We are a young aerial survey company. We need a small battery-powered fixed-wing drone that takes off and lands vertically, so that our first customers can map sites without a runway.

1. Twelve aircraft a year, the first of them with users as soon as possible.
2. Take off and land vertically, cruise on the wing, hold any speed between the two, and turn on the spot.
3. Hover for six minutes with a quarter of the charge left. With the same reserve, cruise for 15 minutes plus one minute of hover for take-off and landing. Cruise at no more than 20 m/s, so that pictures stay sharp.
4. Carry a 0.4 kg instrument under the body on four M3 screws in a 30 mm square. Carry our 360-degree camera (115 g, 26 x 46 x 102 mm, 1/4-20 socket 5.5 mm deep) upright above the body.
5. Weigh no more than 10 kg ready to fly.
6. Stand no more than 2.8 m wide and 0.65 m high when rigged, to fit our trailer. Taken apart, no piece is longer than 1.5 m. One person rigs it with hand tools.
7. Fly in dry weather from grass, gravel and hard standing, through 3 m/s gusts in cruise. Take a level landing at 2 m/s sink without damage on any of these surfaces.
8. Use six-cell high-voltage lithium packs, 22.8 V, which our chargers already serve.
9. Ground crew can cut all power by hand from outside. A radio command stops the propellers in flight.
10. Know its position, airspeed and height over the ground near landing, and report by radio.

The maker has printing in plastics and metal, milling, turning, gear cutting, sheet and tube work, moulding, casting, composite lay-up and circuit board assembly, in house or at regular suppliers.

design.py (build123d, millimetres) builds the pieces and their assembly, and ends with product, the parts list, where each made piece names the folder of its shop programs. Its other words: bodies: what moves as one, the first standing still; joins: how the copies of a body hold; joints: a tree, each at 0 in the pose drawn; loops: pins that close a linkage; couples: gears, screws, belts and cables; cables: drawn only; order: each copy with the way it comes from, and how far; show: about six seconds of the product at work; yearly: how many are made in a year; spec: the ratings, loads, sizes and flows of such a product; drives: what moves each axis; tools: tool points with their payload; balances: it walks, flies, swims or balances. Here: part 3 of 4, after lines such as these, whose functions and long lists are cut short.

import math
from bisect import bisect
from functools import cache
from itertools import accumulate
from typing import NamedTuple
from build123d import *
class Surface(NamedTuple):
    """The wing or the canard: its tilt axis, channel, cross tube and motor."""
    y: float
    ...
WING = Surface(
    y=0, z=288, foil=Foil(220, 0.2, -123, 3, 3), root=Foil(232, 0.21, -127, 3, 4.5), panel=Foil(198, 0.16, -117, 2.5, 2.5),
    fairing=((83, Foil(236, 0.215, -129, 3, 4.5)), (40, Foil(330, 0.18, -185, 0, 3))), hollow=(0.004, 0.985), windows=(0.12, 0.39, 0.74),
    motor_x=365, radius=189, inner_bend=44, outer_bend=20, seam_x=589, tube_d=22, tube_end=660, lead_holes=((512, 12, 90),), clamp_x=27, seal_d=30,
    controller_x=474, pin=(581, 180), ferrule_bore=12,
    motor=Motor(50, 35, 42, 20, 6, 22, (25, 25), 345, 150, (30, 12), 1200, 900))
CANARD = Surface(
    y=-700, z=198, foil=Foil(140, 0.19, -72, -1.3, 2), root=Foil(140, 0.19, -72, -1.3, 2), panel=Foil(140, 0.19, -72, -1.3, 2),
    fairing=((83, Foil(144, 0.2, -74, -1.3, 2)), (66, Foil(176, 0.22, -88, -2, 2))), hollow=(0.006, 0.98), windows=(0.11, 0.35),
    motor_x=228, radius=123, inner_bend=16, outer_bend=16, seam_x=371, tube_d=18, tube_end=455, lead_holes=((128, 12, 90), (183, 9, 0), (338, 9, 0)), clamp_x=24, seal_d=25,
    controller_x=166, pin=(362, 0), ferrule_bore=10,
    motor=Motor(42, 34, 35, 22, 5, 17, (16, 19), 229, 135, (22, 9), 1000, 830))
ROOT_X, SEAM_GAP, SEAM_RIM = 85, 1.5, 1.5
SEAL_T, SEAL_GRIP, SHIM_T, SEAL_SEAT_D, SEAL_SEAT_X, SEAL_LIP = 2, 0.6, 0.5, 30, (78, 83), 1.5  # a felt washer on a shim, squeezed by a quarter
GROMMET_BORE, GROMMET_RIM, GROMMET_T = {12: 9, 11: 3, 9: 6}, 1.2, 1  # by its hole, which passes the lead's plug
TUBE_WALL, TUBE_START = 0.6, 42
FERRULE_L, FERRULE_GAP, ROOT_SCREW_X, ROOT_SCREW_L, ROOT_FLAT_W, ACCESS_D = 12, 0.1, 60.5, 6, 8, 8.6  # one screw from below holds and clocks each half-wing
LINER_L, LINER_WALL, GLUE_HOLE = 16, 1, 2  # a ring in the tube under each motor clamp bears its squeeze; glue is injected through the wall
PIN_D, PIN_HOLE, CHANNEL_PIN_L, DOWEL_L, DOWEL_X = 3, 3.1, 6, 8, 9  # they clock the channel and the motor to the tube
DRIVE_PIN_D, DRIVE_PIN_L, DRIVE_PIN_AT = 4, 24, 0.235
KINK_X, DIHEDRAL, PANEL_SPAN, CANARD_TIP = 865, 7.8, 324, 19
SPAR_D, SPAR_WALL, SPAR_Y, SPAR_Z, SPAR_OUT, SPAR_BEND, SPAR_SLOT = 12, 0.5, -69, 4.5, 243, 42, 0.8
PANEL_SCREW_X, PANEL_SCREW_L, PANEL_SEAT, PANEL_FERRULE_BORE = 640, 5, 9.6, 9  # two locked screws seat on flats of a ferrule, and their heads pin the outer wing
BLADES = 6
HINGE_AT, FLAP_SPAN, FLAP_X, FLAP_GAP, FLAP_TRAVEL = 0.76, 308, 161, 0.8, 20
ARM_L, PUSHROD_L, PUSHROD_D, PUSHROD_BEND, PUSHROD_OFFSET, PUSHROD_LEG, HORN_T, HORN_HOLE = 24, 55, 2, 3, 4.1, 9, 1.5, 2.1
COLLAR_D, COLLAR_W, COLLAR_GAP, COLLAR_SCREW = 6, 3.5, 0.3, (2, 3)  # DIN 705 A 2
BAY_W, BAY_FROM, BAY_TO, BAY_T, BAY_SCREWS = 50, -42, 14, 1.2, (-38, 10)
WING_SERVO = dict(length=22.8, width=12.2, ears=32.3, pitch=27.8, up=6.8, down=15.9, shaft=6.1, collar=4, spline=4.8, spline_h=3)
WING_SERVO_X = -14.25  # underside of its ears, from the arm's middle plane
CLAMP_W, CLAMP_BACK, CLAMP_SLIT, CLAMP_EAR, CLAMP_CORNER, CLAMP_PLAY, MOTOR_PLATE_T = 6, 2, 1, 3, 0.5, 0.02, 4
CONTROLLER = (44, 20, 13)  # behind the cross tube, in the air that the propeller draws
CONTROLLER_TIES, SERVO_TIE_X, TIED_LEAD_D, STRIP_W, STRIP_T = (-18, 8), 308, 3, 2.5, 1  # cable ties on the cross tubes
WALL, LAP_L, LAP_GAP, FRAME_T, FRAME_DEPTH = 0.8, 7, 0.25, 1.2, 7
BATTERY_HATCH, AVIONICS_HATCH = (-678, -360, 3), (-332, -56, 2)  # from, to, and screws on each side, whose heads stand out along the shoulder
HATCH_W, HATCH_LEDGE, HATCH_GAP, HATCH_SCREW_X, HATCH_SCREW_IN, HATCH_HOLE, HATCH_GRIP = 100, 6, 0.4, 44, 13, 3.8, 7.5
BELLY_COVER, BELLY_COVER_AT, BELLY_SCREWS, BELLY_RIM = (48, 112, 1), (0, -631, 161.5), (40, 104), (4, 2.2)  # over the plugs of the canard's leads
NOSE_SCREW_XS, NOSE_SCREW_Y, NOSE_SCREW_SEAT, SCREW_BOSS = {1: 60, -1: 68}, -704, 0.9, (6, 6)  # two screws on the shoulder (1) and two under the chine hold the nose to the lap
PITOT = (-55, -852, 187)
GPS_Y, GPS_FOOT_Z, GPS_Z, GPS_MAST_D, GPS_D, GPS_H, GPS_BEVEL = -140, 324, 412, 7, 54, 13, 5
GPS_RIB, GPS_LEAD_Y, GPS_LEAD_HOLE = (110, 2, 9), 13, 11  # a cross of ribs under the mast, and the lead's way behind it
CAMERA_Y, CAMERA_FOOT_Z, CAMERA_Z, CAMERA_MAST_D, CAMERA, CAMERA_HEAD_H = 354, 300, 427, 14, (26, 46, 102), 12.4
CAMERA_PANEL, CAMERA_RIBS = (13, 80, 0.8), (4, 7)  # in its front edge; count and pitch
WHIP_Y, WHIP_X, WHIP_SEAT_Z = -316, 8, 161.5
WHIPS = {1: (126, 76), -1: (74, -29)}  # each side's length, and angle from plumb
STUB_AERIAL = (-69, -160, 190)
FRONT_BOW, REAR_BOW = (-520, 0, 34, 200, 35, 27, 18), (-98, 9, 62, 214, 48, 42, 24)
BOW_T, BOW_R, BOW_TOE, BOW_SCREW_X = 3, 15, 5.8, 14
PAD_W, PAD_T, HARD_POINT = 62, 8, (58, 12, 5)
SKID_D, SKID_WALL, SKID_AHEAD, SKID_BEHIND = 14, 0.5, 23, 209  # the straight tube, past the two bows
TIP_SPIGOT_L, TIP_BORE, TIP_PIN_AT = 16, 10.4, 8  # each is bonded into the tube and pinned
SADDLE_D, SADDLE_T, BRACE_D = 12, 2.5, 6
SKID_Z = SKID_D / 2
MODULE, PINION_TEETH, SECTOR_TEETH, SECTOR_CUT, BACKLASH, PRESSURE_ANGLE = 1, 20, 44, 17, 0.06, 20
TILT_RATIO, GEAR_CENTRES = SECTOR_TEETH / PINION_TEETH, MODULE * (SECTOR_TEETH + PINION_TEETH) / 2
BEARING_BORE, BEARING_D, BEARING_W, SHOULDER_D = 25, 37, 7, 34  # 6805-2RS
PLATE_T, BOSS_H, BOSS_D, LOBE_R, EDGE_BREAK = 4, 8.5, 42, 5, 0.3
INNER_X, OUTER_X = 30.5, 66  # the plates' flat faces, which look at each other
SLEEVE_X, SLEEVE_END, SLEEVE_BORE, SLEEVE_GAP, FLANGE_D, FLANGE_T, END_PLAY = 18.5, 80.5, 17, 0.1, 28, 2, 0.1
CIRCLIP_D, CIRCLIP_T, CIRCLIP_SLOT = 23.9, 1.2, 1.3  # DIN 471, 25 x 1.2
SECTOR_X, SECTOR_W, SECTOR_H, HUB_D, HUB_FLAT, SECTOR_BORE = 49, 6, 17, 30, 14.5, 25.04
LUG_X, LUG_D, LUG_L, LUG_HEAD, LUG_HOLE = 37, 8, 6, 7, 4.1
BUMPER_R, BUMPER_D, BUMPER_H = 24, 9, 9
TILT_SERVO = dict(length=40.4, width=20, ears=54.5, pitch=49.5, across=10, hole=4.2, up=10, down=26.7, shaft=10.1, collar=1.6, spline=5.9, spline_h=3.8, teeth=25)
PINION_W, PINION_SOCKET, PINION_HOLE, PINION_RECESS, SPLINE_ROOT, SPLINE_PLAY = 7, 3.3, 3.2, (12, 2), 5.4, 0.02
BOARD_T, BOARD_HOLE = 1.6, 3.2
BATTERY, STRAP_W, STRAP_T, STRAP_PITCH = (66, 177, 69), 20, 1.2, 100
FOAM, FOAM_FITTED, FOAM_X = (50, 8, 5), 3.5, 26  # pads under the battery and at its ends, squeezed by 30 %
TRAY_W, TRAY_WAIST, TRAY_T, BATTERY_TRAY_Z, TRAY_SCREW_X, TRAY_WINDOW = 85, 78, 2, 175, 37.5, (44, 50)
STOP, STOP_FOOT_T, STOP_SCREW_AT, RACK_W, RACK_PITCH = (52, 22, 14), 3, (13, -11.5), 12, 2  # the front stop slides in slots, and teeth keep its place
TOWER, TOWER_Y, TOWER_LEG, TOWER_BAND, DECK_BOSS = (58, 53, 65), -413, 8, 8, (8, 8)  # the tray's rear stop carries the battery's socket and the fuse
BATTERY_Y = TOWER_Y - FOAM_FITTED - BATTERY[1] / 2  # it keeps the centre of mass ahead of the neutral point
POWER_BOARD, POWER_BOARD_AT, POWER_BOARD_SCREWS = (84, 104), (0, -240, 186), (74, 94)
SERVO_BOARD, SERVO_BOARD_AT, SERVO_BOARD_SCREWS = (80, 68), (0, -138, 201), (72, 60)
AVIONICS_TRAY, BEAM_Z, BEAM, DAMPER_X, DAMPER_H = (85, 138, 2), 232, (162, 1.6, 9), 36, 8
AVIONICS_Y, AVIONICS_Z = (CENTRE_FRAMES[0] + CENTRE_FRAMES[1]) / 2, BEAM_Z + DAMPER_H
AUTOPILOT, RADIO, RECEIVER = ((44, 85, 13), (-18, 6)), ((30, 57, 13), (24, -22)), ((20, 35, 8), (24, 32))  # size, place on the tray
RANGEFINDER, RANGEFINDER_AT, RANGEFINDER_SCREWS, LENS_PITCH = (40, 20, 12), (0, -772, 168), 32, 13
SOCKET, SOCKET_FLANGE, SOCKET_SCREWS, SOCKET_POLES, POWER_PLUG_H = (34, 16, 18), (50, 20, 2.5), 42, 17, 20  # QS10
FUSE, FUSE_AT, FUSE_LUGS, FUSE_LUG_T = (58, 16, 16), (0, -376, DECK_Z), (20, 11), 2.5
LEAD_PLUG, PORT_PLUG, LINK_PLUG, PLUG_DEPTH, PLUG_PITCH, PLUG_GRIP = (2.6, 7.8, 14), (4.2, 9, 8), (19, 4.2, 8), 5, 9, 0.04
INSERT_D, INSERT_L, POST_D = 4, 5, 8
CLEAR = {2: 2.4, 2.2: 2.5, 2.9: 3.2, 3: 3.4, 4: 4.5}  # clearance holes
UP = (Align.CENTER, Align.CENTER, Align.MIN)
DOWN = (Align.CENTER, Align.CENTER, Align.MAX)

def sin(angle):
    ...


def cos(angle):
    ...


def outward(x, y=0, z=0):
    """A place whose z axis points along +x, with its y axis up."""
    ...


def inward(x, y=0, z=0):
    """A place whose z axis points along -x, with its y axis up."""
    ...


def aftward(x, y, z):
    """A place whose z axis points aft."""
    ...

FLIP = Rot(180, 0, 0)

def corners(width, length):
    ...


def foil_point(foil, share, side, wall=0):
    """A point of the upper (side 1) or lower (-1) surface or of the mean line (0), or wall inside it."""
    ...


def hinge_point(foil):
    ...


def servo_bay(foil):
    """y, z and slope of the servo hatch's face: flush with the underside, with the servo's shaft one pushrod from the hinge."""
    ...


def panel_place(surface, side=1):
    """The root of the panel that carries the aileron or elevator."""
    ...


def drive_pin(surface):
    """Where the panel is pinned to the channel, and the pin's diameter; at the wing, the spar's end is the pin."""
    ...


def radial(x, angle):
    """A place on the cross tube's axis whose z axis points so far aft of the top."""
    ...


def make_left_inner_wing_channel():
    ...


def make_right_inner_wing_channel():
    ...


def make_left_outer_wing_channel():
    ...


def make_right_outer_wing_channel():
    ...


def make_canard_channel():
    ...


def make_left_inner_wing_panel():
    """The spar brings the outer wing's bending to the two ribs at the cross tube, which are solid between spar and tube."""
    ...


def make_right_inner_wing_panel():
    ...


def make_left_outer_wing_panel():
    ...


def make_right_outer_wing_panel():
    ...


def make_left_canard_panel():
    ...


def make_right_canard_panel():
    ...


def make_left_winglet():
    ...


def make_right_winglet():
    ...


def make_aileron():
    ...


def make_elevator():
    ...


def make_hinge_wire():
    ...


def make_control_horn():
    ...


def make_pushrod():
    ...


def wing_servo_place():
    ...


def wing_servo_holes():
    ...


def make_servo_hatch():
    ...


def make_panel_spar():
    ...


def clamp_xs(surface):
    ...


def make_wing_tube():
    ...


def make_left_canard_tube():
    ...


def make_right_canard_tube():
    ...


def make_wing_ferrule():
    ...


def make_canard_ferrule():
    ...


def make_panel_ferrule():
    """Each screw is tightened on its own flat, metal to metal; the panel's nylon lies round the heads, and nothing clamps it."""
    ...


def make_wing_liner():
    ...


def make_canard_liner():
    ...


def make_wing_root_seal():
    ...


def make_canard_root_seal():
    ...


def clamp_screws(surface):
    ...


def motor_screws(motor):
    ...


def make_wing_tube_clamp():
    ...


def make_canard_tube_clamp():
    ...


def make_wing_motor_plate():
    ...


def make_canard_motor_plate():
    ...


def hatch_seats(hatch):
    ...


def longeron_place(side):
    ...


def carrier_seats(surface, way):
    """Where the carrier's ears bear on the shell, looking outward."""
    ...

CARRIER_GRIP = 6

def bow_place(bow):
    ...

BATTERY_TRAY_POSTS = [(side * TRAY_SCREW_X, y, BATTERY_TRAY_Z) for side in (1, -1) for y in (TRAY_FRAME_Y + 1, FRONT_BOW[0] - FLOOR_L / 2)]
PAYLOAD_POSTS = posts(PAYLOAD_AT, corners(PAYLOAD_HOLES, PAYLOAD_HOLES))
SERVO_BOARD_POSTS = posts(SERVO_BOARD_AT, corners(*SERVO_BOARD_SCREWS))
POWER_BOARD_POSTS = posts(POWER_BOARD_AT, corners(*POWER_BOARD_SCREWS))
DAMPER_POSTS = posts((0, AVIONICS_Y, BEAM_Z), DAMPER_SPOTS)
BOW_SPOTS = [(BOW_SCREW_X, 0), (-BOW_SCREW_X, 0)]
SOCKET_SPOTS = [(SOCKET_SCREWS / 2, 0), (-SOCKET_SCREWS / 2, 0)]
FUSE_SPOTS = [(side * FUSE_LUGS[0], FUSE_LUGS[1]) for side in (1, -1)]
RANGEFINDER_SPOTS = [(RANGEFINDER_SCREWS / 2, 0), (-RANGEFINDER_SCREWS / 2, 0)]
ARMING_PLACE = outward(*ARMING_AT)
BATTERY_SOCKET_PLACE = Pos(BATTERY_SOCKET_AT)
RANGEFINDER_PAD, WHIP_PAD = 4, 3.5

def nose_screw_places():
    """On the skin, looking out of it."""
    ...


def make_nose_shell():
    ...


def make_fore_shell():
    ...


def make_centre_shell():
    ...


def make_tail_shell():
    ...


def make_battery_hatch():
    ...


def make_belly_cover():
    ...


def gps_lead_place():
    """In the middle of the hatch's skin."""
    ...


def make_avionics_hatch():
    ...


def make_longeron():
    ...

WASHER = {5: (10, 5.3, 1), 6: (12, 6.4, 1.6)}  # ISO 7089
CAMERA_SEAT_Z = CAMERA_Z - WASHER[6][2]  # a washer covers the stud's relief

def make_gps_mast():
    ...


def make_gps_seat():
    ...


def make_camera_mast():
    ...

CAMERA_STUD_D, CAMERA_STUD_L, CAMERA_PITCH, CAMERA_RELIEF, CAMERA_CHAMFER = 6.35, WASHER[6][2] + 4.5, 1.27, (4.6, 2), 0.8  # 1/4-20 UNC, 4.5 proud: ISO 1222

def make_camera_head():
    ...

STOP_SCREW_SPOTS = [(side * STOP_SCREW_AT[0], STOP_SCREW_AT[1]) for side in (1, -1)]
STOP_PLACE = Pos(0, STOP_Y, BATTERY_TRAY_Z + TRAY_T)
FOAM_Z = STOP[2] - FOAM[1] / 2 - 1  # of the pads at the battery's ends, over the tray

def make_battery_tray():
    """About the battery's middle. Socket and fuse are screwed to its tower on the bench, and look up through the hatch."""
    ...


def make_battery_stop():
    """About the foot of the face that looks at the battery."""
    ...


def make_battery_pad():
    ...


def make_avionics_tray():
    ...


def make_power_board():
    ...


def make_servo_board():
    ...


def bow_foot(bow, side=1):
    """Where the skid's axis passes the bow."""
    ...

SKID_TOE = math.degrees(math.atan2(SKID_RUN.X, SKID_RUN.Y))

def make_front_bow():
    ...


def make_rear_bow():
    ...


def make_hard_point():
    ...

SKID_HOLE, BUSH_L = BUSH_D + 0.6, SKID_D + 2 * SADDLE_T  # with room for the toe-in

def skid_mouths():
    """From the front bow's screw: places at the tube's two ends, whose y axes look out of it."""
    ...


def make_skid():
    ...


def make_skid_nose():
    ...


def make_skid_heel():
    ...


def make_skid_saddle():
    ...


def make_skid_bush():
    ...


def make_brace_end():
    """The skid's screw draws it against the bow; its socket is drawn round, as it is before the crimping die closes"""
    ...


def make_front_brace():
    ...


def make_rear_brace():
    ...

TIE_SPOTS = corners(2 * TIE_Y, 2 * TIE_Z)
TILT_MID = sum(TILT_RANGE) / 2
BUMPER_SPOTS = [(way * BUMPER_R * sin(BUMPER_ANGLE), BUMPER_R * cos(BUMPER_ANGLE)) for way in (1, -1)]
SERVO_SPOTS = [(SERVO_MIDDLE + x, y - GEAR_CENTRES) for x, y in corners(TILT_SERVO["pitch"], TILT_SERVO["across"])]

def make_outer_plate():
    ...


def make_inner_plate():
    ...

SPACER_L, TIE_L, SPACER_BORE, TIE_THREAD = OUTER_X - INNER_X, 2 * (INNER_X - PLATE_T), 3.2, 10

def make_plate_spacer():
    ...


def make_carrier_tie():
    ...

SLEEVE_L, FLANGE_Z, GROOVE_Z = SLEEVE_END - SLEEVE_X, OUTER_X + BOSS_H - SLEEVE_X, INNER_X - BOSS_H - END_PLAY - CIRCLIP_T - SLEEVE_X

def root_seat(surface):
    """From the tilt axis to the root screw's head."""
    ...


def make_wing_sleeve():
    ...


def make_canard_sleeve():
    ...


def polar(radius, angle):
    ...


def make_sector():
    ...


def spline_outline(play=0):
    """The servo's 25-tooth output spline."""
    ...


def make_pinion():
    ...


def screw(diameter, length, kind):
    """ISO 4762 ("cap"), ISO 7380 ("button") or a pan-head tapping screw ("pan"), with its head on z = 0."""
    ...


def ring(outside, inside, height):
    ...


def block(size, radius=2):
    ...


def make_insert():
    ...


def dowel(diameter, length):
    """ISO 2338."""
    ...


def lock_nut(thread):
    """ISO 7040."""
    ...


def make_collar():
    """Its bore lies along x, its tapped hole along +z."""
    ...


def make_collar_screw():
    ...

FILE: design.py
def grommet(surface, hole):
    """As it lies on the cross tube's curve, about the tube's axis."""
    radius = surface.tube_d / 2
    with BuildPart() as part:
        with BuildSketch(Plane.YZ):
            Circle(radius + GROMMET_T)
            Circle(radius - TUBE_WALL - GROMMET_T, mode=Mode.SUBTRACT)
        extrude(amount=hole, both=True)
        Cylinder(hole / 2 + GROMMET_RIM, 2 * radius, align=UP, mode=Mode.INTERSECT)
        with BuildPart(mode=Mode.SUBTRACT):
            with BuildSketch(Plane.YZ):
                Circle(radius)
                Circle(radius - TUBE_WALL, mode=Mode.SUBTRACT)
            extrude(amount=hole, both=True)
            Cylinder(hole / 2, 2 * radius, align=UP, mode=Mode.SUBTRACT)
        Cylinder(GROMMET_BORE[hole] / 2, 2 * radius, align=UP, mode=Mode.SUBTRACT)
    return part.part


def make_hatch_grommet():
    with BuildPart() as part:
        Cylinder(GPS_LEAD_HOLE / 2, WALL)
        with Locations((0, 0, (WALL + GROMMET_T) / 2), (0, 0, -(WALL + GROMMET_T) / 2)):
            Cylinder(GPS_LEAD_HOLE / 2 + GROMMET_RIM, GROMMET_T)
        Hole(GROMMET_BORE[GPS_LEAD_HOLE] / 2)
    return part.part


def make_bearing_inner():
    return ring(28.8, BEARING_BORE, BEARING_W)


def make_bearing_outer():
    with BuildPart() as part:
        add(ring(BEARING_D, 29, BEARING_W))
        with Locations((0, 0, 0), (0, 0, BEARING_W)):
            Cylinder(33.2 / 2, 0.6, mode=Mode.SUBTRACT)  # the seals lie back
    return part.part


def make_circlip():
    inner, width, lug, gap = CIRCLIP_D / 2, 3, 4.4, 4.2
    with BuildPart() as part:
        with BuildSketch():
            with Locations((0, 0.2 * width)):
                Circle(inner + 0.8 * width)
            with Locations((0, -inner)):
                Rectangle(gap + 8, 2 * lug)
            Circle(inner + lug, mode=Mode.INTERSECT)
            Circle(inner, mode=Mode.SUBTRACT)
            Rectangle(gap, 2 * inner, align=(Align.CENTER, Align.MAX), mode=Mode.SUBTRACT)
            with Locations((gap / 2 + 2, -inner - 1.8), (-gap / 2 - 2, -inner - 1.8)):
                Circle(1, mode=Mode.SUBTRACT)
        extrude(amount=CIRCLIP_T)
    return part.part


def servo_case(servo, holes, hole_d, collar_d):
    """The ears' underside lies on z = 0, the output on the z axis, the longer end toward -x."""
    middle = servo["shaft"] - servo["length"] / 2
    with BuildPart() as part:
        with BuildSketch(Plane.XY.offset(-servo["down"])):
            with Locations((middle, 0)):
                RectangleRounded(servo["length"], servo["width"], 1)
        extrude(amount=servo["down"] + servo["up"])
        with BuildSketch():
            with Locations((middle, 0)):
                RectangleRounded(servo["ears"], servo["width"], 1.2)
            with Locations(*holes):
                Circle(hole_d / 2, mode=Mode.SUBTRACT)
        extrude(amount=2.5)
        with Locations((0, 0, servo["up"])):
            Cylinder(collar_d / 2, servo["collar"], align=UP)
        with Locations((0, 0, servo["up"] + servo["collar"])):
            Hole(servo["spline"] / 2 + 0.05, 4)
    return part.part


def make_tilt_servo_case():
    return servo_case(TILT_SERVO, [(-x, y + GEAR_CENTRES) for x, y in SERVO_SPOTS], TILT_SERVO["hole"], 13)


SPLINE_TOP = TILT_SERVO["up"] + TILT_SERVO["collar"] + TILT_SERVO["spline_h"]


def make_tilt_servo_output():
    collar = SPLINE_TOP - TILT_SERVO["spline_h"]
    with BuildPart() as part:
        with Locations((0, 0, collar)):
            Cylinder(TILT_SERVO["spline"] / 2, 4, align=DOWN)
        with BuildSketch(Plane.XY.offset(collar)):
            Polygon(*spline_outline(-0.01), align=None)
        extrude(amount=TILT_SERVO["spline_h"])
        with Locations((0, 0, SPLINE_TOP)):
            Hole(3 / 2, 6)
    return part.part


def make_wing_servo_case():
    return servo_case(WING_SERVO, [(x, 0) for x in wing_servo_holes()], 2.3, 11.6)


def make_wing_servo_arm():
    collar, face = WING_SERVO["up"] + WING_SERVO["collar"], -WING_SERVO_X - HORN_T / 2
    with BuildPart() as part:
        with Locations((0, 0, collar - 4)):
            Cylinder(WING_SERVO["spline"] / 2, face - collar + 4, align=UP)
        with Locations((0, 0, collar + 0.5)):
            Cylinder(3.6, face + HORN_T - collar - 0.5, align=UP)
        with BuildSketch(Plane.XY.offset(face)):
            Polygon((-3.2, 0), (-2.4, -ARM_L), (2.4, -ARM_L), (3.2, 0), align=None)
            with Locations((0, -ARM_L)):
                Circle(2.4)
                Circle(HORN_HOLE / 2, mode=Mode.SUBTRACT)  # drilled out for the pushrod
        extrude(amount=HORN_T)
    return part.part


MOTOR_BASE_T = 4


def motor_base(motor):
    with BuildPart() as part:
        with BuildSketch():
            Circle(motor.bell * 0.45)
            with PolarLocations(motor.bell * 0.45, 4):
                Circle(motor.bell * 0.14, mode=Mode.SUBTRACT)
            with Locations(*motor_screws(motor)):
                Circle(3 / 2, mode=Mode.SUBTRACT)
        extrude(amount=MOTOR_BASE_T)
        Cylinder(motor.stator * 0.17, motor.height - 3, align=UP)  # bearing tube
        Hole(motor.shaft / 2 + 0.05)
    return part.part


def motor_stator(motor):
    with BuildPart() as part:
        with Locations((0, 0, (MOTOR_BASE_T + motor.height - 2.6) / 2)):
            Cylinder(motor.stator / 2, motor.stack)
            Cylinder(motor.stator / 2 - 1.5, motor.height - 4 - MOTOR_BASE_T)  # the coils stand out
            Cylinder(motor.stator * 0.17, motor.height, mode=Mode.SUBTRACT)
            with PolarLocations(motor.stator * 0.42, 12):
                Box(motor.stator * 0.3, 1.4, motor.height, mode=Mode.SUBTRACT)
    return part.part


def motor_bell(motor):
    with BuildPart() as part:
        with Locations((0, 0, MOTOR_BASE_T + 0.5)):
            Cylinder(motor.bell / 2, motor.height - MOTOR_BASE_T - 1.5, align=UP)
            chamfer(part.edges().group_by(Axis.Z)[-1], 1)
            Cylinder(motor.stator / 2 + 0.3, motor.height - MOTOR_BASE_T - 3, align=UP, mode=Mode.SUBTRACT)
        with Locations((0, 0, motor.height)):
            with PolarLocations(motor.stator * 0.36, 6):
                Cylinder(motor.stator * 0.11, 8, mode=Mode.SUBTRACT)  # air windows
            Cylinder(8, 2.5, align=DOWN)
        with Locations((0, 0, 0.5)):
            Cylinder(motor.shaft / 2, motor.height + motor.stud - 0.5, align=UP)
    return part.part


BLADE = ((0.22, 0.08, 0.24), (0.45, 0.112, 0.13), (0.72, 0.1, 0.1), (0.92, 0.064, 0.1), (0.997, 0.028, 0.14))  # radius and chord by the tip's radius, thickness by the chord


def propeller(motor, hand):
    """A pusher: turning about +z (hand 1) or against it, it blows toward +z."""
    radius, (hub_d, hub_h) = motor.propeller / 2, motor.hub
    rows = [(hub_d / 2 - 3, hub_d * 0.36, 0.3, 38), *((r * radius, c * radius, t, min(math.degrees(math.atan(motor.pitch / (math.tau * r * radius))), 38)) for r, c, t in BLADE)]
    with BuildPart() as blade:
        for r, chord, thickness, angle in rows:
            with BuildSketch(Plane(outward(r, 0, hub_h / 2))):
                Ellipse(chord / 2, chord * thickness / 2, rotation=-hand * angle)
        loft()
    with BuildPart() as part:
        Cylinder(hub_d / 2, hub_h, align=UP, rotation=(0, 0, 180 / BLADES))
        with PolarLocations(0, BLADES):
            add(blade.part)
        Hole(motor.shaft / 2 + 0.03)
    return part.part


def make_servo_lead_tie():
    """Drawn tight round the canard's tube and the lead that lies on it toward +y."""
    tube, leads = CANARD.tube_d / 2, TIED_LEAD_D / 2
    lean = math.degrees(math.asin((tube - leads) / (tube + leads)))
    with BuildPart() as part:
        with BuildSketch():
            for grow, mode in ((STRIP_T, Mode.ADD), (0, Mode.SUBTRACT)):
                low, high = Vector(polar(tube + grow, lean)), Vector(polar(leads + grow, lean)) + Vector(0, tube + leads)
                with BuildLine():
                    ThreePointArc(low, (0, -tube - grow), (-low.X, low.Y))
                    Line((-low.X, low.Y), (-high.X, high.Y))
                    ThreePointArc((-high.X, high.Y), (0, tube + TIED_LEAD_D + grow), high)
                    Line(high, low)
                make_face(mode=mode)
        extrude(amount=STRIP_W / 2, both=True)
        with PolarLocations(tube + 2.2, 1, 190):
            Box(3.6, 4.5, 4.5)  # its head
    return part.part


def controller_tie(surface):
    """Drawn tight round the cross tube and the speed controller that lies on it toward +y."""
    tube, half = surface.tube_d / 2, CONTROLLER[1] / 2
    edges = [Vector(half, y) for y in (tube, tube + CONTROLLER[2])][tube > half:]
    touch = Vector(polar(tube, math.degrees(math.atan2(edges[0].Y, half) - math.acos(tube / edges[0].length))))
    with BuildSketch() as bundle:
        with BuildLine():
            Polyline(touch, *edges, *[(-p.X, p.Y) for p in (touch, *edges)[::-1]])
            ThreePointArc((-touch.X, touch.Y), (0, -tube), touch)
        make_face()
    with BuildPart() as part:
        with BuildSketch():
            offset(bundle.sketch, STRIP_T)
            add(bundle.sketch, mode=Mode.SUBTRACT)
        extrude(amount=STRIP_W / 2, both=True)
        with Locations(Location((0, tube + CONTROLLER[2] + 2.2), 90) if surface is WING else Location(polar(tube + 2.2, 200), 200)):
            Box(3.6, 4.5, 4.5)  # its head
    return part.part


def plug(size):
    """A lead's plug, keyed by two cut corners; it reaches PLUG_DEPTH into its socket."""
    with BuildPart() as part:
        with BuildSketch(Plane.XY.offset(-PLUG_DEPTH)) as outline:
            Rectangle(*size[:2])
            chamfer(outline.vertices().group_by(Axis.X)[-1], 0.7)
        extrude(amount=size[2])
    return part.part


def edge_ports(size, way, xs):
    """Sockets in a unit's front (way -1) or rear (1) face, looking out of it."""
    return [Location(Plane((x, way * size[1] / 2, size[2] / 2), (1, 0, 0), (0, way, 0))) for x in xs]


def row(count, pitch):
    return [(k - (count - 1) / 2) * pitch for k in range(count)]


FRONT_PORTS = edge_ports(AUTOPILOT[0], -1, row(4, PLUG_PITCH))  # pitot probe, rangefinder, the canard's two speed controllers

*REAR_PORTS, LINK_PORT = edge_ports(AUTOPILOT[0], 1, (-17, 17, 0))  # the wing's two speed controllers, the servo board
TOP_PORTS = [Pos(x, y, AUTOPILOT[0][2]) for x, y in ((-14, -22), (14, -22), (14, 22), (-4, 22))]  # supply, radio, receiver, satellite receiver
RADIO_PORT, RECEIVER_PORT = Pos(6, 6, RADIO[0][2]), Pos(4, -4, RECEIVER[0][2])


def cut_sockets(places, size):
    with Locations(*places):
        add(plug((size[0] - PLUG_GRIP, size[1] - PLUG_GRIP, size[2])), mode=Mode.SUBTRACT)


def make_flight_controller():
    with BuildPart() as part:
        add(block(AUTOPILOT[0], 1.5))
        chamfer(part.edges().group_by(Axis.Z)[-1], 0.8)
        cut_sockets(FRONT_PORTS + REAR_PORTS, LEAD_PLUG)
        cut_sockets(TOP_PORTS, PORT_PLUG)
        cut_sockets([LINK_PORT], LINK_PLUG)
    return part.part


def make_telemetry_radio():
    size = RADIO[0]
    with BuildPart() as part:
        add(block(size))
        with Locations((0, -size[1] / 4, size[2])):
            with GridLocations(4, 0, size[0] // 4 - 1, 1):
                Box(2, size[1] * 0.4, 2, align=DOWN, mode=Mode.SUBTRACT)  # fins
        cut_sockets([RADIO_PORT], PORT_PLUG)
    return part.part


def make_receiver():
    with BuildPart() as part:
        add(block(RECEIVER[0]))
        cut_sockets([RECEIVER_PORT], PORT_PLUG)
    return part.part


def make_battery():
    with BuildPart() as part:
        Box(*BATTERY, align=UP)
        fillet(part.edges().filter_by(Axis.Y), 3)
    return part.part


def make_strap():
    height = TRAY_T + FOAM_FITTED + BATTERY[2]
    with BuildPart() as part:
        with BuildSketch(Plane.XZ):
            with Locations((0, BATTERY[2] - height / 2)):
                RectangleRounded(BATTERY[0] + 2 * STRAP_T, height + 2 * STRAP_T, STRAP_T + 0.5)
                RectangleRounded(BATTERY[0], height, 0.5, mode=Mode.SUBTRACT)
        extrude(amount=STRAP_W / 2, both=True)
    return part.part


def make_speed_controller():
    length, width, height = CONTROLLER
    with BuildPart() as part:
        Box(*CONTROLLER, align=UP)
        with GridLocations(4, width, length // 4 - 1, 2):
            Box(1.6, 5, height, align=UP, mode=Mode.SUBTRACT)  # fins, along the airflow
    return part.part


def make_damper():
    with BuildPart() as part:
        Cylinder(4, DAMPER_H, align=UP)
        Cylinder(3 / 2, INSERT_L, align=DOWN)
        with Locations((0, 0, DAMPER_H)):
            Hole(3 / 2, 4.8)
    return part.part


def make_power_socket():
    with BuildPart() as part:
        add(block(SOCKET_FLANGE, 4))
        Box(*SOCKET, align=DOWN)
        with Locations((0, 0, SOCKET_FLANGE[2])):
            Box(SOCKET[0] - 3 - PLUG_GRIP, SOCKET[1] - 3 - PLUG_GRIP, 13, align=DOWN, mode=Mode.SUBTRACT)
        with Locations(*SOCKET_SPOTS):
            Hole(CLEAR[2.9] / 2)
    return part.part


def power_plug(loop):
    with BuildPart() as part:
        add(block((*SOCKET[:2], POWER_PLUG_H), 4))
        Box(SOCKET[0] - 3, SOCKET[1] - 3, 12.5, align=DOWN)
        if loop:
            with Locations(aftward(0, 0, POWER_PLUG_H)):
                Torus(SOCKET_POLES / 2, 3.25)
    return part.part


def make_fuse():
    """Its lid opens upward on the fuse and on the two studs for the leads' ring lugs."""
    with BuildPart() as part:
        add(block(FUSE, 4))
        chamfer(part.edges().group_by(Axis.Z)[-1], 2)
        with BuildSketch() as lugs:
            with Locations(*FUSE_SPOTS):
                with Locations((0, -2)):
                    SlotCenterToCenter(4, 7, rotation=90)
                Circle(CLEAR[2.9] / 2, mode=Mode.SUBTRACT)
        extrude(lugs.sketch, FUSE_LUG_T)
    return part.part


def make_gps_puck():
    with BuildPart() as part:
        Cylinder(GPS_D / 2, GPS_H, align=UP)
        chamfer(part.edges().group_by(Axis.Z)[0], GPS_BEVEL)
        fillet(part.edges().group_by(Axis.Z)[-1], GPS_BEVEL)
    return part.part


CAMERA_SOCKET = 5.5  # ISO 1222


def make_camera():
    with BuildPart() as part:
        Box(*CAMERA, align=UP)
        fillet(part.edges().filter_by(Axis.X), 10)
        fillet(part.edges().group_by(Axis.X)[0] + part.edges().group_by(Axis.X)[-1], 4)
        with Locations(*[place(side * 2.5, 0, CAMERA[2] - 22) for side, place in ((1, outward), (-1, inward))]):
            Sphere(13.5, arc_size1=30, arc_size2=80, align=None)  # a lens to each side
        with BuildSketch(Plane.XZ.offset(CAMERA[1] / 2)) as panel:
            with Locations((0, CAMERA[2] / 2)):
                RectangleRounded(*CAMERA_PANEL[:2], 4)
            with Locations(*[(0, CAMERA[2] - 27 + z) for z in row(*CAMERA_RIBS)]):
                Rectangle(CAMERA_PANEL[0] - 4, 2, mode=Mode.SUBTRACT)
            with Locations((0, 22), (0, 34)):
                Circle(3.5, mode=Mode.SUBTRACT)  # buttons
        extrude(panel.sketch, -CAMERA_PANEL[2], mode=Mode.SUBTRACT)
        with Locations(FLIP):
            Hole(CAMERA_STUD_D / 2, CAMERA_SOCKET)
    return part.part


SMA_D, SMA_PITCH, SMA_L, SMA_NUT = 6.35, 0.706, 11.5, 2  # 1/4-36 UNS
WHIP_SOCKET = SMA_L - WHIP_PAD - SMA_NUT + 1


def make_aerial_jack():
    with BuildPart() as part:
        with BuildSketch():
            RegularPolygon(4, 6, major_radius=False)
        extrude(amount=2)
        Cylinder(2, 7, align=UP)
        Cylinder(SMA_D / 2, SMA_L, align=DOWN)
    return part.part


def make_aerial_nut():
    with BuildPart() as part:
        with BuildSketch():
            RegularPolygon(4, 6, major_radius=False)
        extrude(amount=SMA_NUT)
        Hole(SMA_D / 2)
    return part.part


def whip(side):
    length, angle = WHIPS[side]
    with BuildPart() as part:
        Cylinder(4.8, 9, align=DOWN)
        with Locations(Location((0, 0, -11), (0, 180 - angle, 0))):
            Cylinder(4.4, 8.4, rotation=(90, 0, 0))  # knuckle
            Cone(4, 2.2, length, align=UP)
        Hole(SMA_D / 2, WHIP_SOCKET)
    return part.part


def make_stub_aerial():
    with BuildPart() as part:
        Cylinder(2.5, 16, align=UP)
        Cone(3, 3.6, 25, align=DOWN)
    return part.part


def make_pitot():
    with BuildPart() as part:
        Cylinder(5, 34, align=UP)
        Cylinder(6.5, 2, align=DOWN)
        Cylinder(2.5, 36, align=DOWN)
        with Locations(Pos(0, 0, -36) * FLIP):
            Hole(1, 20)
    return part.part


def make_rangefinder():
    with BuildPart() as part:
        add(block(RANGEFINDER, 3))
        with GridLocations(LENS_PITCH, 0, 2, 1):
            Cylinder(4.6, RANGEFINDER_PAD - 0.5, align=DOWN)
        with Locations(*RANGEFINDER_SPOTS):
            Cylinder(3 / 2, 6, align=UP, mode=Mode.SUBTRACT)
    return part.part


# ---------------------------------------------------------------- places

class Half(NamedTuple):
    """One of the four half-wings."""
    name: str
    surface: Surface
    side: int  # 1 left, -1 right
    hand: int  # of its propeller; diagonal pairs turn the same way

    @property
    def axis(self):
        return Pos(0, self.surface.y, self.surface.z)

    def at(self, x, y=0, z=0):
        """A place whose z axis points outward along the tilt axis."""
        return self.axis * (outward(x, y, z) if self.side > 0 else inward(-x, y, z))

    @property
    def tube(self):
        return self.axis * Rot(0, 0, 90 - 90 * self.side)

    @property
    def wing_tube(self):
        """Its holes look aft on either side."""
        return self.axis * Rot(0, 90 - 90 * self.side, 0)

    @property
    def controller(self):
        """On the back of the cross tube, looking aft."""
        return self.axis * aftward(self.side * self.surface.controller_x, self.surface.tube_d / 2, 0)

    @property
    def controller_ties(self):
        return [self.axis * outward(self.side * (self.surface.controller_x + x)) * Rot(0, 0, -90) for x in CONTROLLER_TIES]

    @property
    def pin(self):
        """Where the channel's pin lies flush in the skin, looking into it."""
        (x, angle), foil = self.surface.pin, self.surface.foil
        skin = foil_point(foil, -foil.lead_y / foil.chord, cos(angle))
        return self.axis * radial(self.side * x, angle) * Pos(0, 0, round(abs(skin.Z), 1) - 0.3) * FLIP

    @property
    def drive(self):
        """The tilt drive: its servo hangs below the wing's axis and stands above the canard's."""
        return self.tube * Rot(0 if self.surface is WING else 180, 0, 0)

    @property
    def inner(self):
        return self.drive * inward(INNER_X)

    @property
    def outer(self):
        return self.drive * outward(OUTER_X)

    @property
    def turned(self):
        """What turns with the tube: the sector faces the servo in the middle of the range."""
        return self.drive * Rot(self.side * TILT_MID, 0, 0)

    @property
    def servo(self):
        return self.drive * outward(INNER_X, 0, -GEAR_CENTRES)

    @property
    def spline(self):
        return self.servo * Rot(0, 0, 90 + 180 / PINION_TEETH - self.side * TILT_MID * TILT_RATIO)

    @property
    def plate(self):
        """The front of the motor plate, looking aft."""
        return self.axis * aftward(self.side * self.surface.motor_x, self.surface.tube_d / 2 + CLAMP_BACK, 0) * Rot(0, 0, 90 - 90 * self.side)

    @property
    def motor(self):
        return self.plate * Pos(0, 0, MOTOR_PLATE_T)

    def on_shaft(self, z=0):
        return self.motor * Pos(0, 0, self.surface.motor.height + z)

    @property
    def clamps(self):
        return [self.axis * outward(self.side * x - CLAMP_W / 2) * Rot(0, 0, -90) for x in clamp_xs(self.surface)]

    @property
    def liners(self):
        return [self.at(x - LINER_L / 2) for x in clamp_xs(self.surface)]

    @property
    def panel(self):
        return self.axis * panel_place(self.surface, self.side)

    @property
    def hinge(self):
        return self.panel * Pos(hinge_point(self.surface.panel) + Vector(self.side * FLAP_X, 0, 0))

    @property
    def bay(self):
        y, z, slope = servo_bay(self.surface.panel)
        return self.panel * Location((self.side * FLAP_X, y, z), (slope, 0, 90 - 90 * self.side))

    @property
    def links(self):
        """Where the pushrod passes the servo's arm and the horn, in the panel's frame."""
        y, z, slope = servo_bay(self.surface.panel)
        up, shift = Vector(0, -sin(slope), cos(slope)), Vector(self.side * FLAP_X, 0, 0)
        return [pivot + shift - up * ARM_L for pivot in (Vector(0, y, z) + up * (BAY_T + WING_SERVO["width"] / 2), hinge_point(self.surface.panel))]

    @property
    def pushrod(self):
        arm, horn = self.links
        return self.panel * Location((arm + horn) / 2, (math.degrees(math.atan2(horn.Z - arm.Z, horn.Y - arm.Y)), 0, 90 - 90 * self.side))

    @property
    def collars(self):
        return [self.pushrod * Pos(-HORN_T / 2 - COLLAR_GAP - COLLAR_W / 2, way * PUSHROD_L / 2, 0) * FLIP for way in (1, -1)]

    @property
    def grommets(self):
        return [self.axis * radial(self.side * x, angle) for x, _, angle in self.surface.lead_holes]


HALVES = [Half("left wing", WING, 1, 1), Half("right wing", WING, -1, -1), Half("left canard", CANARD, 1, -1), Half("right canard", CANARD, -1, 1)]
WINGS, CANARDS = HALVES[:2], HALVES[2:]
BOWS, SIDES = (FRONT_BOW, REAR_BOW), (1, -1)
BATTERY_Z = BATTERY_TRAY_Z + TRAY_T + FOAM_FITTED
HATCH_SEATS = hatch_seats(BATTERY_HATCH) + hatch_seats(AVIONICS_HATCH)
INSERT_POINTS = HATCH_SEATS + BATTERY_TRAY_POSTS + POWER_BOARD_POSTS + SERVO_BOARD_POSTS + DAMPER_POSTS
SOCKETS = (ARMING_PLACE, BATTERY_SOCKET_PLACE)


def on(place, spots, z=0, turn=Pos()):
    return [place * Pos(x, y, z) * turn for x, y in spots]


def above(points, z):
    return [Pos(point) * Pos(0, 0, z) for point in points]


def on_tray(unit):
    return Pos(unit[1][0], AVIONICS_Y + unit[1][1], AVIONICS_Z + AVIONICS_TRAY[2])


FRONT_PLUGS, REAR_PLUGS = ([on_tray(AUTOPILOT) * port for port in ports] for ports in (FRONT_PORTS, REAR_PORTS))
LINK_PLUG_PLACE = on_tray(AUTOPILOT) * LINK_PORT
PORT_PLUGS = [*(on_tray(AUTOPILOT) * port for port in TOP_PORTS), on_tray(RADIO) * RADIO_PORT, on_tray(RECEIVER) * RECEIVER_PORT]


def battery_pads():
    """Four on the tray, under the straps; one on the tower, and one on the stop."""
    floor = on(Pos(0, BATTERY_Y, BATTERY_TRAY_Z), corners(2 * FOAM_X, STRAP_PITCH), TRAY_T, Rot(0, 0, 90))
    return [*floor, aftward(0, TOWER_Y, BATTERY_TRAY_Z + TRAY_T + FOAM_Z) * FLIP, STOP_PLACE * aftward(0, 0, FOAM_Z)]


def foot_place(bow, side, out):
    """On the screw through a skid, out from the skid's axis, looking outward."""
    foot = bow_foot(bow, side)
    return Location(Plane(foot + Vector(side * out, 0, 0), (0, 1, 0), (side, 0, 0)))


def saddle_places(bow, side):
    return [foot_place(bow, side, -SADDLE_T - SKID_D / 2), foot_place(bow, side, SADDLE_T + SKID_D / 2) * Rot(0, 180, 0)]


def skid_place(side):
    return Location(bow_foot(FRONT_BOW, side), (0, 0, -side * SKID_TOE))


def skid_ends(side):
    return [skid_place(side) * mouth for mouth in skid_mouths()]


# Every screw that goes into metal is set with medium thread lock, the outer wings' afresh at each rigging; those of the two hatches,
# which come out after each flight, have a nylon patch.
SCREWS = {  # kind, thread, length
    "Tie screw": ("cap", 3, 50), "Tilt servo screw": ("button", 4, 8), "Pinion screw": ("button", 3, 6), "Lug screw": ("cap", 4, 12), "Bumper screw": ("button", 3, 12),
    "Root screw": ("cap", 4, ROOT_SCREW_L), "Carrier screw": ("cap", 3, 10), "Motor screw": ("button", 3, 8), "Wing clamp screw": ("cap", 3, 30), "Canard clamp screw": ("cap", 3, 25),
    "Panel screw": ("cap", 4, PANEL_SCREW_L), "Wing servo screw": ("pan", 2.2, 9.5), "Servo hatch screw": ("pan", 2.2, 6.5), "Socket screw": ("pan", 2.9, 9.5), "Fuse screw": ("pan", 2.9, 9.5),
    "Belly cover screw": ("pan", 2.2, 6.5), "Nose screw": ("pan", 2.2, 6.5), "Bow screw": ("button", 4, 16), "Skid screw": ("button", 4, 30), "Hatch screw": ("button", 3, 12), "Battery tray screw": ("button", 3, 6),
    "Power board screw": ("button", 3, 6), "Servo board screw": ("button", 3, 6), "Damper screw": ("button", 3, 6), "Rangefinder screw": ("button", 3, 8), "Battery stop screw": ("button", 3, 8),
}


@cache
def one(make, *sizes):
    return make(*sizes)


def put(places, make, *sizes):
    return [place * one(make, *sizes) for place in places]


def screws(name, places):
    kind, diameter, length = SCREWS[name]
    return put(places, screw, diameter, length, kind)


if __name__ == "__main__":
    left, right, left_canard, right_canard = HALVES
    assembly = Compound(children=[
        Location() * make_nose_shell(),  # Nose shell-1
        Location() * make_fore_shell(),  # Fore shell-1
        Location() * make_centre_shell(),  # Centre shell-1
        Location() * make_tail_shell(),  # Tail shell-1
        Location() * make_battery_hatch(),  # Battery hatch-1
        Location() * make_avionics_hatch(),  # Avionics hatch-1
        Pos(BELLY_COVER_AT) * make_belly_cover(),  # Belly cover-1
        *screws("Belly cover screw", on(Pos(BELLY_COVER_AT), corners(*BELLY_SCREWS), -BELLY_COVER[2], FLIP)),  # Belly cover screw
        *screws("Nose screw", [p * Pos(0, 0, NOSE_SCREW_SEAT) for p in nose_screw_places()]),  # Nose screw
        *put([longeron_place(side) for side in SIDES], make_longeron),  # Longeron
        *put([*above(INSERT_POINTS, 0), *(p * FLIP for p in above(PAYLOAD_POSTS, 0))], make_insert),  # Insert
        *screws("Hatch screw", above(HATCH_SEATS, HATCH_GRIP)),  # Hatch screw

        bow_place(FRONT_BOW) * make_front_bow(),  # Front bow-1
        bow_place(REAR_BOW) * make_rear_bow(),  # Rear bow-1
        *put([bow_place(bow) * Pos(0, 0, PAD_T) for bow in BOWS], make_hard_point),  # Hard point
        *screws("Bow screw", [p for bow in BOWS for p in on(bow_place(bow), BOW_SPOTS, -BOW_T, FLIP)]),  # Bow screw
        outward(0, bow_foot(FRONT_BOW).Y, SKID_Z) * make_front_brace(),  # Front brace-1
        outward(0, bow_foot(REAR_BOW).Y, SKID_Z) * make_rear_brace(),  # Rear brace-1
        *put([foot_place(bow, side, -BUSH_L / 2 - BOW_T) * FLIP * Rot(0, 0, 90) for bow in BOWS for side in SIDES], make_brace_end),  # Brace end
        *put([skid_place(side) for side in SIDES], make_skid),  # Skid
        *put([skid_ends(side)[0] for side in SIDES], make_skid_nose),  # Skid nose
        *put([skid_ends(side)[1] for side in SIDES], make_skid_heel),  # Skid heel
        *put([p * outward(-SKID_D / 2, -TIP_PIN_AT) for side in SIDES for p in skid_ends(side)], dowel, PIN_D, SKID_D),  # Skid pin
        *put([foot_place(bow, side, -BUSH_L / 2) for side in SIDES for bow in BOWS], make_skid_bush),  # Skid bush
        *put([p for side in SIDES for bow in BOWS for p in saddle_places(bow, side)], make_skid_saddle),  # Skid saddle
        *screws("Skid screw", [foot_place(bow, side, SADDLE_T + SKID_D / 2) for side in SIDES for bow in BOWS]),  # Skid screw

        *put([h.inner for h in HALVES], make_inner_plate),  # Inner plate
        *put([h.outer for h in HALVES], make_outer_plate),  # Outer plate
        *put([p for h in HALVES for p in on(h.outer, TIE_SPOTS, -SPACER_L)], make_plate_spacer),  # Plate spacer
        *put([p for h in (left, left_canard) for p in on(h.inner, TIE_SPOTS, PLATE_T)], make_carrier_tie),  # Carrier tie
        *screws("Tie screw", [p for h in HALVES for p in on(h.outer, TIE_SPOTS, PLATE_T)]),  # Tie screw
        *screws("Carrier screw", [p * Pos(0, 0, CARRIER_GRIP) for surface in (WING, CANARD) for way in (-1, 1) for p in carrier_seats(surface, way)]),  # Carrier screw
        *put([plate * Pos(0, 0, BOSS_H - BEARING_W) for h in HALVES for plate in (h.inner, h.outer)], make_bearing_outer),  # Tilt bearing outer ring
        *put([plate * Pos(0, 0, BOSS_H - BEARING_W) for h in HALVES for plate in (h.inner, h.outer)], make_bearing_inner),  # Tilt bearing inner ring
        *put([h.turned * outward(SLEEVE_X) for h in WINGS], make_wing_sleeve),  # Wing sleeve
        *put([h.turned * outward(SLEEVE_X) for h in CANARDS], make_canard_sleeve),  # Canard sleeve
        *put([h.turned * outward(SLEEVE_X + GROOVE_Z) for h in HALVES], make_circlip),  # Circlip
        *put([h.turned * inward(SECTOR_X) * Rot(0, 0, -90) for h in HALVES], make_sector),  # Sector
        *put([h.turned * Pos(LUG_X, 0, HUB_FLAT) for h in HALVES], ring, LUG_D, 4.3, LUG_L),  # Stop lug
        *screws("Lug screw", [h.turned * Pos(LUG_X, 0, HUB_FLAT + LUG_L) for h in HALVES]),  # Lug screw
        *put([p for h in HALVES for p in on(h.inner, BUMPER_SPOTS, -BUMPER_H)], ring, BUMPER_D, 3.2, BUMPER_H),  # Stop bumper
        *screws("Bumper screw", [p for h in HALVES for p in on(h.inner, BUMPER_SPOTS, -BUMPER_H, FLIP)]),  # Bumper screw
        *put([h.servo for h in HALVES], make_tilt_servo_case),  # Tilt servo case
        *put([h.spline for h in HALVES], make_tilt_servo_output),  # Tilt servo output
        *screws("Tilt servo screw", [p for h in HALVES for p in on(h.inner, SERVO_SPOTS, -2.5, FLIP)]),  # Tilt servo screw
        *put([h.spline * Pos(0, 0, SPLINE_TOP - PINION_SOCKET) for h in HALVES], make_pinion),  # Pinion
        *screws("Pinion screw", [h.spline * Pos(0, 0, SPLINE_TOP - PINION_SOCKET + PINION_W - PINION_RECESS[1]) for h in HALVES]),  # Pinion screw

        *put([h.wing_tube for h in WINGS], make_wing_tube),  # Wing tube
        *put([h.at(ROOT_SCREW_X - FERRULE_L / 2) for h in WINGS], make_wing_ferrule),  # Wing ferrule
        *put([h.at(PANEL_SCREW_X - FERRULE_L / 2) for h in WINGS], make_panel_ferrule),  # Panel ferrule
        *put([p for h in WINGS for p in h.liners], make_wing_liner),  # Wing liner
        *screws("Root screw", [h.tube * Pos(ROOT_SCREW_X, 0, -root_seat(h.surface)) * FLIP for h in HALVES]),  # Root screw
        *put([h.pin for h in HALVES], dowel, PIN_D, CHANNEL_PIN_L),  # Channel pin
        left.axis * make_left_inner_wing_channel(),  # Left inner wing channel-1
        right.axis * make_right_inner_wing_channel(),  # Right inner wing channel-1
        left.axis * make_left_outer_wing_channel(),  # Left outer wing channel-1
        right.axis * make_right_outer_wing_channel(),  # Right outer wing channel-1
        left.axis * make_left_inner_wing_panel(),  # Left inner wing panel-1
        right.axis * make_right_inner_wing_panel(),  # Right inner wing panel-1
        left.panel * make_left_outer_wing_panel(),  # Left outer wing panel-1
        right.panel * make_right_outer_wing_panel(),  # Right outer wing panel-1
        left.panel * Pos(PANEL_SPAN, 0, 0) * make_left_winglet(),  # Left winglet-1
        right.panel * Pos(-PANEL_SPAN, 0, 0) * make_right_winglet(),  # Right winglet-1
        *put([Location((h.panel * Pos(0, SPAR_Y, SPAR_Z)).position, (90, 90 - 90 * h.side, 0)) for h in WINGS], make_panel_spar),  # Panel spar
        *screws("Panel screw", [h.tube * radial(PANEL_SCREW_X, angle) * Pos(0, 0, PANEL_SEAT) for h in WINGS for angle in (0, 180)]),  # Panel screw
        *put([h.at(ROOT_X - SHIM_T) for h in WINGS], ring, WING.seal_d, WING.tube_d + 0.1, SHIM_T),  # Wing root shim
        *put([h.at(ROOT_X - SHIM_T - SEAL_T) for h in WINGS], make_wing_root_seal),  # Wing root seal
        *put([h.grommets[0] for h in WINGS], grommet, WING, WING.lead_holes[0][1]),  # Wing grommet
        left_canard.axis * make_left_canard_tube(),  # Left canard tube-1
        right_canard.axis * make_right_canard_tube(),  # Right canard tube-1
        *put([h.at(ROOT_SCREW_X - FERRULE_L / 2) for h in CANARDS], make_canard_ferrule),  # Canard ferrule
        *put([p for h in CANARDS for p in h.liners], make_canard_liner),  # Canard liner
        *put([h.axis * Pos((h.side - 1) * CANARD.motor_x, 0, 0) for h in CANARDS], make_canard_channel),  # Canard channel
        left_canard.panel * make_left_canard_panel(),  # Left canard panel-1
        right_canard.panel * make_right_canard_panel(),  # Right canard panel-1
        *put([h.at(ROOT_X - SHIM_T) for h in CANARDS], ring, CANARD.seal_d, CANARD.tube_d + 0.1, SHIM_T),  # Canard root shim
        *put([h.at(ROOT_X - SHIM_T - SEAL_T) for h in CANARDS], make_canard_root_seal),  # Canard root seal
        *put([h.grommets[0] for h in CANARDS], grommet, CANARD, CANARD.lead_holes[0][1]),  # Canard grommet
        *put([p for h in CANARDS for p in h.grommets[1:]], grommet, CANARD, CANARD.lead_holes[1][1]),  # Servo lead grommet
        *put([h.at(SERVO_TIE_X) for h in CANARDS], make_servo_lead_tie),  # Servo lead tie
        *put([h.at(CANARD.seam_x - DRIVE_PIN_L / 2, *tuple(drive_pin(CANARD)[0])[1:]) for h in CANARDS], dowel, DRIVE_PIN_D, DRIVE_PIN_L),  # Drive pin

        *put([h.hinge for h in WINGS], make_aileron),  # Aileron
        *put([h.hinge for h in CANARDS], make_elevator),  # Elevator
        *put([h.hinge * Rot(0, h.side * 90, 0) * Pos(0, 0, 0.5 - FLAP_X) for h in HALVES], make_hinge_wire),  # Hinge wire
        *put([h.hinge * Rot(servo_bay(h.surface.panel)[2], 0, 0) * outward(-HORN_T / 2) for h in HALVES], make_control_horn),  # Control horn
        *put([h.bay for h in HALVES], make_servo_hatch),  # Servo hatch
        *screws("Servo hatch screw", [h.bay * Pos(x, 0, 0) * FLIP for h in HALVES for x in BAY_SCREWS]),  # Servo hatch screw
        *put([h.bay * wing_servo_place() for h in HALVES], make_wing_servo_case),  # Wing servo case
        *put([h.bay * wing_servo_place() for h in HALVES], make_wing_servo_arm),  # Wing servo arm
        *screws("Wing servo screw", [h.bay * wing_servo_place() * Pos(x, 0, 2.5) for h in HALVES for x in wing_servo_holes()]),  # Wing servo screw
        *put([h.pushrod for h in HALVES], make_pushrod),  # Pushrod
        *put([p for h in HALVES for p in h.collars], make_collar),  # Rod collar
        *put([p * Pos(0, 0, PUSHROD_D / 2 + COLLAR_SCREW[1]) for h in HALVES for p in h.collars], make_collar_screw),  # Collar screw

        *put([p for h in WINGS for p in h.clamps], make_wing_tube_clamp),  # Wing tube clamp
        *put([p for h in CANARDS for p in h.clamps], make_canard_tube_clamp),  # Canard tube clamp
        *screws("Wing clamp screw", [p for h in WINGS for p in on(h.plate, clamp_screws(WING), -WING.tube_d - 2 * CLAMP_BACK, FLIP)]),  # Wing clamp screw
        *screws("Canard clamp screw", [p for h in CANARDS for p in on(h.plate, clamp_screws(CANARD), -CANARD.tube_d - 2 * CLAMP_BACK, FLIP)]),  # Canard clamp screw
        *put([h.plate for h in WINGS], make_wing_motor_plate),  # Wing motor plate
        *put([h.plate for h in CANARDS], make_canard_motor_plate),  # Canard motor plate
        *screws("Motor screw", [p for h in HALVES for p in on(h.plate, motor_screws(h.surface.motor), 0, FLIP)]),  # Motor screw
        *put([h.plate * Pos(DOWEL_X, 0, MOTOR_PLATE_T - DOWEL_L) for h in HALVES], dowel, PIN_D, DOWEL_L),  # Motor dowel
        *put([h.motor for h in WINGS], motor_base, WING.motor),  # Wing motor base
        *put([h.motor for h in WINGS], motor_stator, WING.motor),  # Wing motor stator
        *put([h.motor for h in WINGS], motor_bell, WING.motor),  # Wing motor bell
        *put([h.motor for h in CANARDS], motor_base, CANARD.motor),  # Canard motor base
        *put([h.motor for h in CANARDS], motor_stator, CANARD.motor),  # Canard motor stator
        *put([h.motor for h in CANARDS], motor_bell, CANARD.motor),  # Canard motor bell
        left.on_shaft() * Rot(0, 0, 30) * propeller(WING.motor, left.hand),  # Left wing propeller-1
        right.on_shaft() * propeller(WING.motor, right.hand),  # Right wing propeller-1
        left_canard.on_shaft() * propeller(CANARD.motor, left_canard.hand),  # Left canard propeller-1
        right_canard.on_shaft() * propeller(CANARD.motor, right_canard.hand),  # Right canard propeller-1
        *put([h.on_shaft(WING.motor.hub[1]) for h in WINGS], ring, *WASHER[6]),  # Wing shaft washer
        *put([h.on_shaft(CANARD.motor.hub[1]) for h in CANARDS], ring, *WASHER[5]),  # Canard shaft washer
        *put([h.on_shaft(WING.motor.hub[1] + WASHER[6][2]) for h in WINGS], lock_nut, 6),  # Wing shaft nut
        *put([h.on_shaft(CANARD.motor.hub[1] + WASHER[5][2]) for h in CANARDS], lock_nut, 5),  # Canard shaft nut
        *put([h.controller for h in HALVES], make_speed_controller),  # Speed controller
        *put([p for h in WINGS for p in h.controller_ties], controller_tie, WING),  # Wing controller tie
        *put([p for h in CANARDS for p in h.controller_ties], controller_tie, CANARD),  # Canard controller tie

        Pos(0, BATTERY_Y, BATTERY_TRAY_Z) * make_battery_tray(),  # Battery tray-1
        *screws("Battery tray screw", above(BATTERY_TRAY_POSTS, TRAY_T)),  # Battery tray screw
        STOP_PLACE * make_battery_stop(),  # Battery stop-1
        *put(on(STOP_PLACE, STOP_SCREW_SPOTS), make_insert),  # Tray insert
        *screws("Battery stop screw", on(STOP_PLACE, STOP_SCREW_SPOTS, STOP_FOOT_T)),  # Battery stop screw
        *put(battery_pads(), make_battery_pad),  # Battery pad
        Pos(0, BATTERY_Y, BATTERY_Z) * make_battery(),  # Battery-1
        *put([Pos(0, BATTERY_Y + way * STRAP_PITCH / 2, BATTERY_Z) for way in SIDES], make_strap),  # Battery strap
        *put(SOCKETS, make_power_socket),  # Power socket
        *screws("Socket screw", [p for socket in SOCKETS for p in on(socket, SOCKET_SPOTS, SOCKET_FLANGE[2])]),  # Socket screw
        ARMING_PLACE * Pos(0, 0, SOCKET_FLANGE[2]) * power_plug(True),  # Arming plug-1
        BATTERY_SOCKET_PLACE * Pos(0, 0, SOCKET_FLANGE[2]) * power_plug(False),  # Battery plug-1
        Pos(FUSE_AT) * make_fuse(),  # Main fuse-1
        *screws("Fuse screw", on(Pos(FUSE_AT), FUSE_SPOTS, FUSE_LUG_T)),  # Fuse screw
        Pos(POWER_BOARD_AT) * make_power_board(),  # Power board-1
        *screws("Power board screw", above(POWER_BOARD_POSTS, BOARD_T)),  # Power board screw
        Pos(SERVO_BOARD_AT) * make_servo_board(),  # Servo board-1
        *screws("Servo board screw", above(SERVO_BOARD_POSTS, BOARD_T)),  # Servo board screw
        *put(above(DAMPER_POSTS, 0), make_damper),  # Damper
        Pos(0, AVIONICS_Y, AVIONICS_Z) * make_avionics_tray(),  # Avionics tray-1
        *screws("Damper screw", above(DAMPER_POSTS, DAMPER_H + AVIONICS_TRAY[2])),  # Damper screw
        on_tray(AUTOPILOT) * make_flight_controller(),  # Flight controller-1
        on_tray(RADIO) * make_telemetry_radio(),  # Telemetry radio-1
        on_tray(RECEIVER) * make_receiver(),  # Receiver-1
        *put(FRONT_PLUGS + REAR_PLUGS, plug, LEAD_PLUG),  # Lead plug
        *put(PORT_PLUGS, plug, PORT_PLUG),  # Port plug
        LINK_PLUG_PLACE * plug(LINK_PLUG),  # Servo link plug-1
        Pos(RANGEFINDER_AT) * make_rangefinder(),  # Rangefinder-1
        *screws("Rangefinder screw", on(Pos(RANGEFINDER_AT), RANGEFINDER_SPOTS, -RANGEFINDER_PAD, FLIP)),  # Rangefinder screw
        aftward(*PITOT) * make_pitot(),  # Pitot probe-1
        *put([Pos(side * WHIP_X, WHIP_Y, WHIP_SEAT_Z + WHIP_PAD) for side in SIDES], make_aerial_jack),  # Antenna jack
        *put([Pos(side * WHIP_X, WHIP_Y, WHIP_SEAT_Z - SMA_NUT) for side in SIDES], make_aerial_nut),  # Antenna nut
        Pos(WHIP_X, WHIP_Y, WHIP_SEAT_Z - SMA_NUT) * whip(1),  # Long whip antenna-1
        Pos(-WHIP_X, WHIP_Y, WHIP_SEAT_Z - SMA_NUT) * whip(-1),  # Short whip antenna-1
        outward(*STUB_AERIAL) * make_stub_aerial(),  # Stub antenna-1
        Pos(0, GPS_Y, GPS_FOOT_Z) * make_gps_mast(),  # GPS mast-1
        Pos(0, GPS_Y, GPS_Z) * make_gps_seat(),  # GPS seat-1
        Pos(0, GPS_Y, GPS_Z) * make_gps_puck(),  # GPS puck-1
        gps_lead_place() * make_hatch_grommet(),  # Hatch grommet-1
        Pos(0, CAMERA_Y, CAMERA_FOOT_Z) * make_camera_mast(),  # Camera mast-1
        Pos(0, CAMERA_Y, CAMERA_SEAT_Z - CAMERA_HEAD_H) * make_camera_head(),  # Camera head-1
        Pos(0, CAMERA_Y, CAMERA_SEAT_Z) * ring(*WASHER[6]),  # Camera washer-1
        Pos(0, CAMERA_Y, CAMERA_Z) * make_camera(),  # Camera-1
    ])


# ---------------------------------------------------------------- product

CREAM, BLACK, DARK, BRIGHT = "#d9c9a2 paint", "#18181a anodised aluminium", "black plastic", "aluminium"
NYLON, ALLOY, HARD_ALLOY = "PA12", "aluminium 6061-T6", "aluminium 7075-T6"


def made(material, finish, *names):
    return {name: {"folder": name.lower().replace(" ", "_"), "material": material, "finish": finish} for name in names}


def bought(name, finish, material, grams, **more):
    return {"bought": name, "finish": finish, "material": material, "grams": grams, **more}


def thread(male, diameter, pitch, start, end, spot=(0, 0)):
    return {"male": male, "d": diameter, "pitch": pitch, "from": [*spot, start], "to": [*spot, end]}


def motor_pieces(prefix, motor, name, grams):
    return {f"{prefix} motor base": bought(name, BLACK, "aluminium 7075", round(0.14 * grams), threads=[thread(False, 3, 0.5, 0, MOTOR_BASE_T, spot) for spot in motor_screws(motor)]),
            f"{prefix} motor stator": bought(name, "copper", "copper on silicon steel", round(0.46 * grams)),
            f"{prefix} motor bell": bought(name, BLACK, "aluminium and steel", round(0.4 * grams),
                                           threads=[thread(True, motor.shaft, {5: 0.8, 6: 1}[motor.shaft], motor.height + 4, motor.height + motor.stud)])}


def screw_name(kind, diameter, length):
    return {"cap": "ISO4762 M", "button": "ISO7380 M", "pan": "TAPPING "}[kind] + f"{diameter}x{length}"


TILT_SERVO_NAME = "hobby servo standard 78 g, brushless, 270 deg, 5 N m, 8 to 32 V, aluminium case, steel gears, with absolute encoder and position output"
WING_SERVO_NAME = "hobby servo micro, digital, 0.4 N m, 6.5 V, metal gears, with potentiometer and arm"
PIECES = {
    **made(NYLON, CREAM, "Nose shell", "Fore shell", "Centre shell", "Tail shell", "Battery hatch", "Avionics hatch", "Belly cover", "Canard channel", "Aileron", "Elevator", "Servo hatch",
           *[f"{side} {name}" for side in ("Left", "Right") for name in ("inner wing channel", "outer wing channel", "inner wing panel", "outer wing panel", "winglet", "canard panel")]),
    **made(NYLON, DARK, "Skid saddle", "GPS seat", "Battery tray", "Battery stop", "Skid nose", "Skid heel"),
    **made(HARD_ALLOY, BLACK, "Wing tube", "Left canard tube", "Right canard tube", "Skid"),
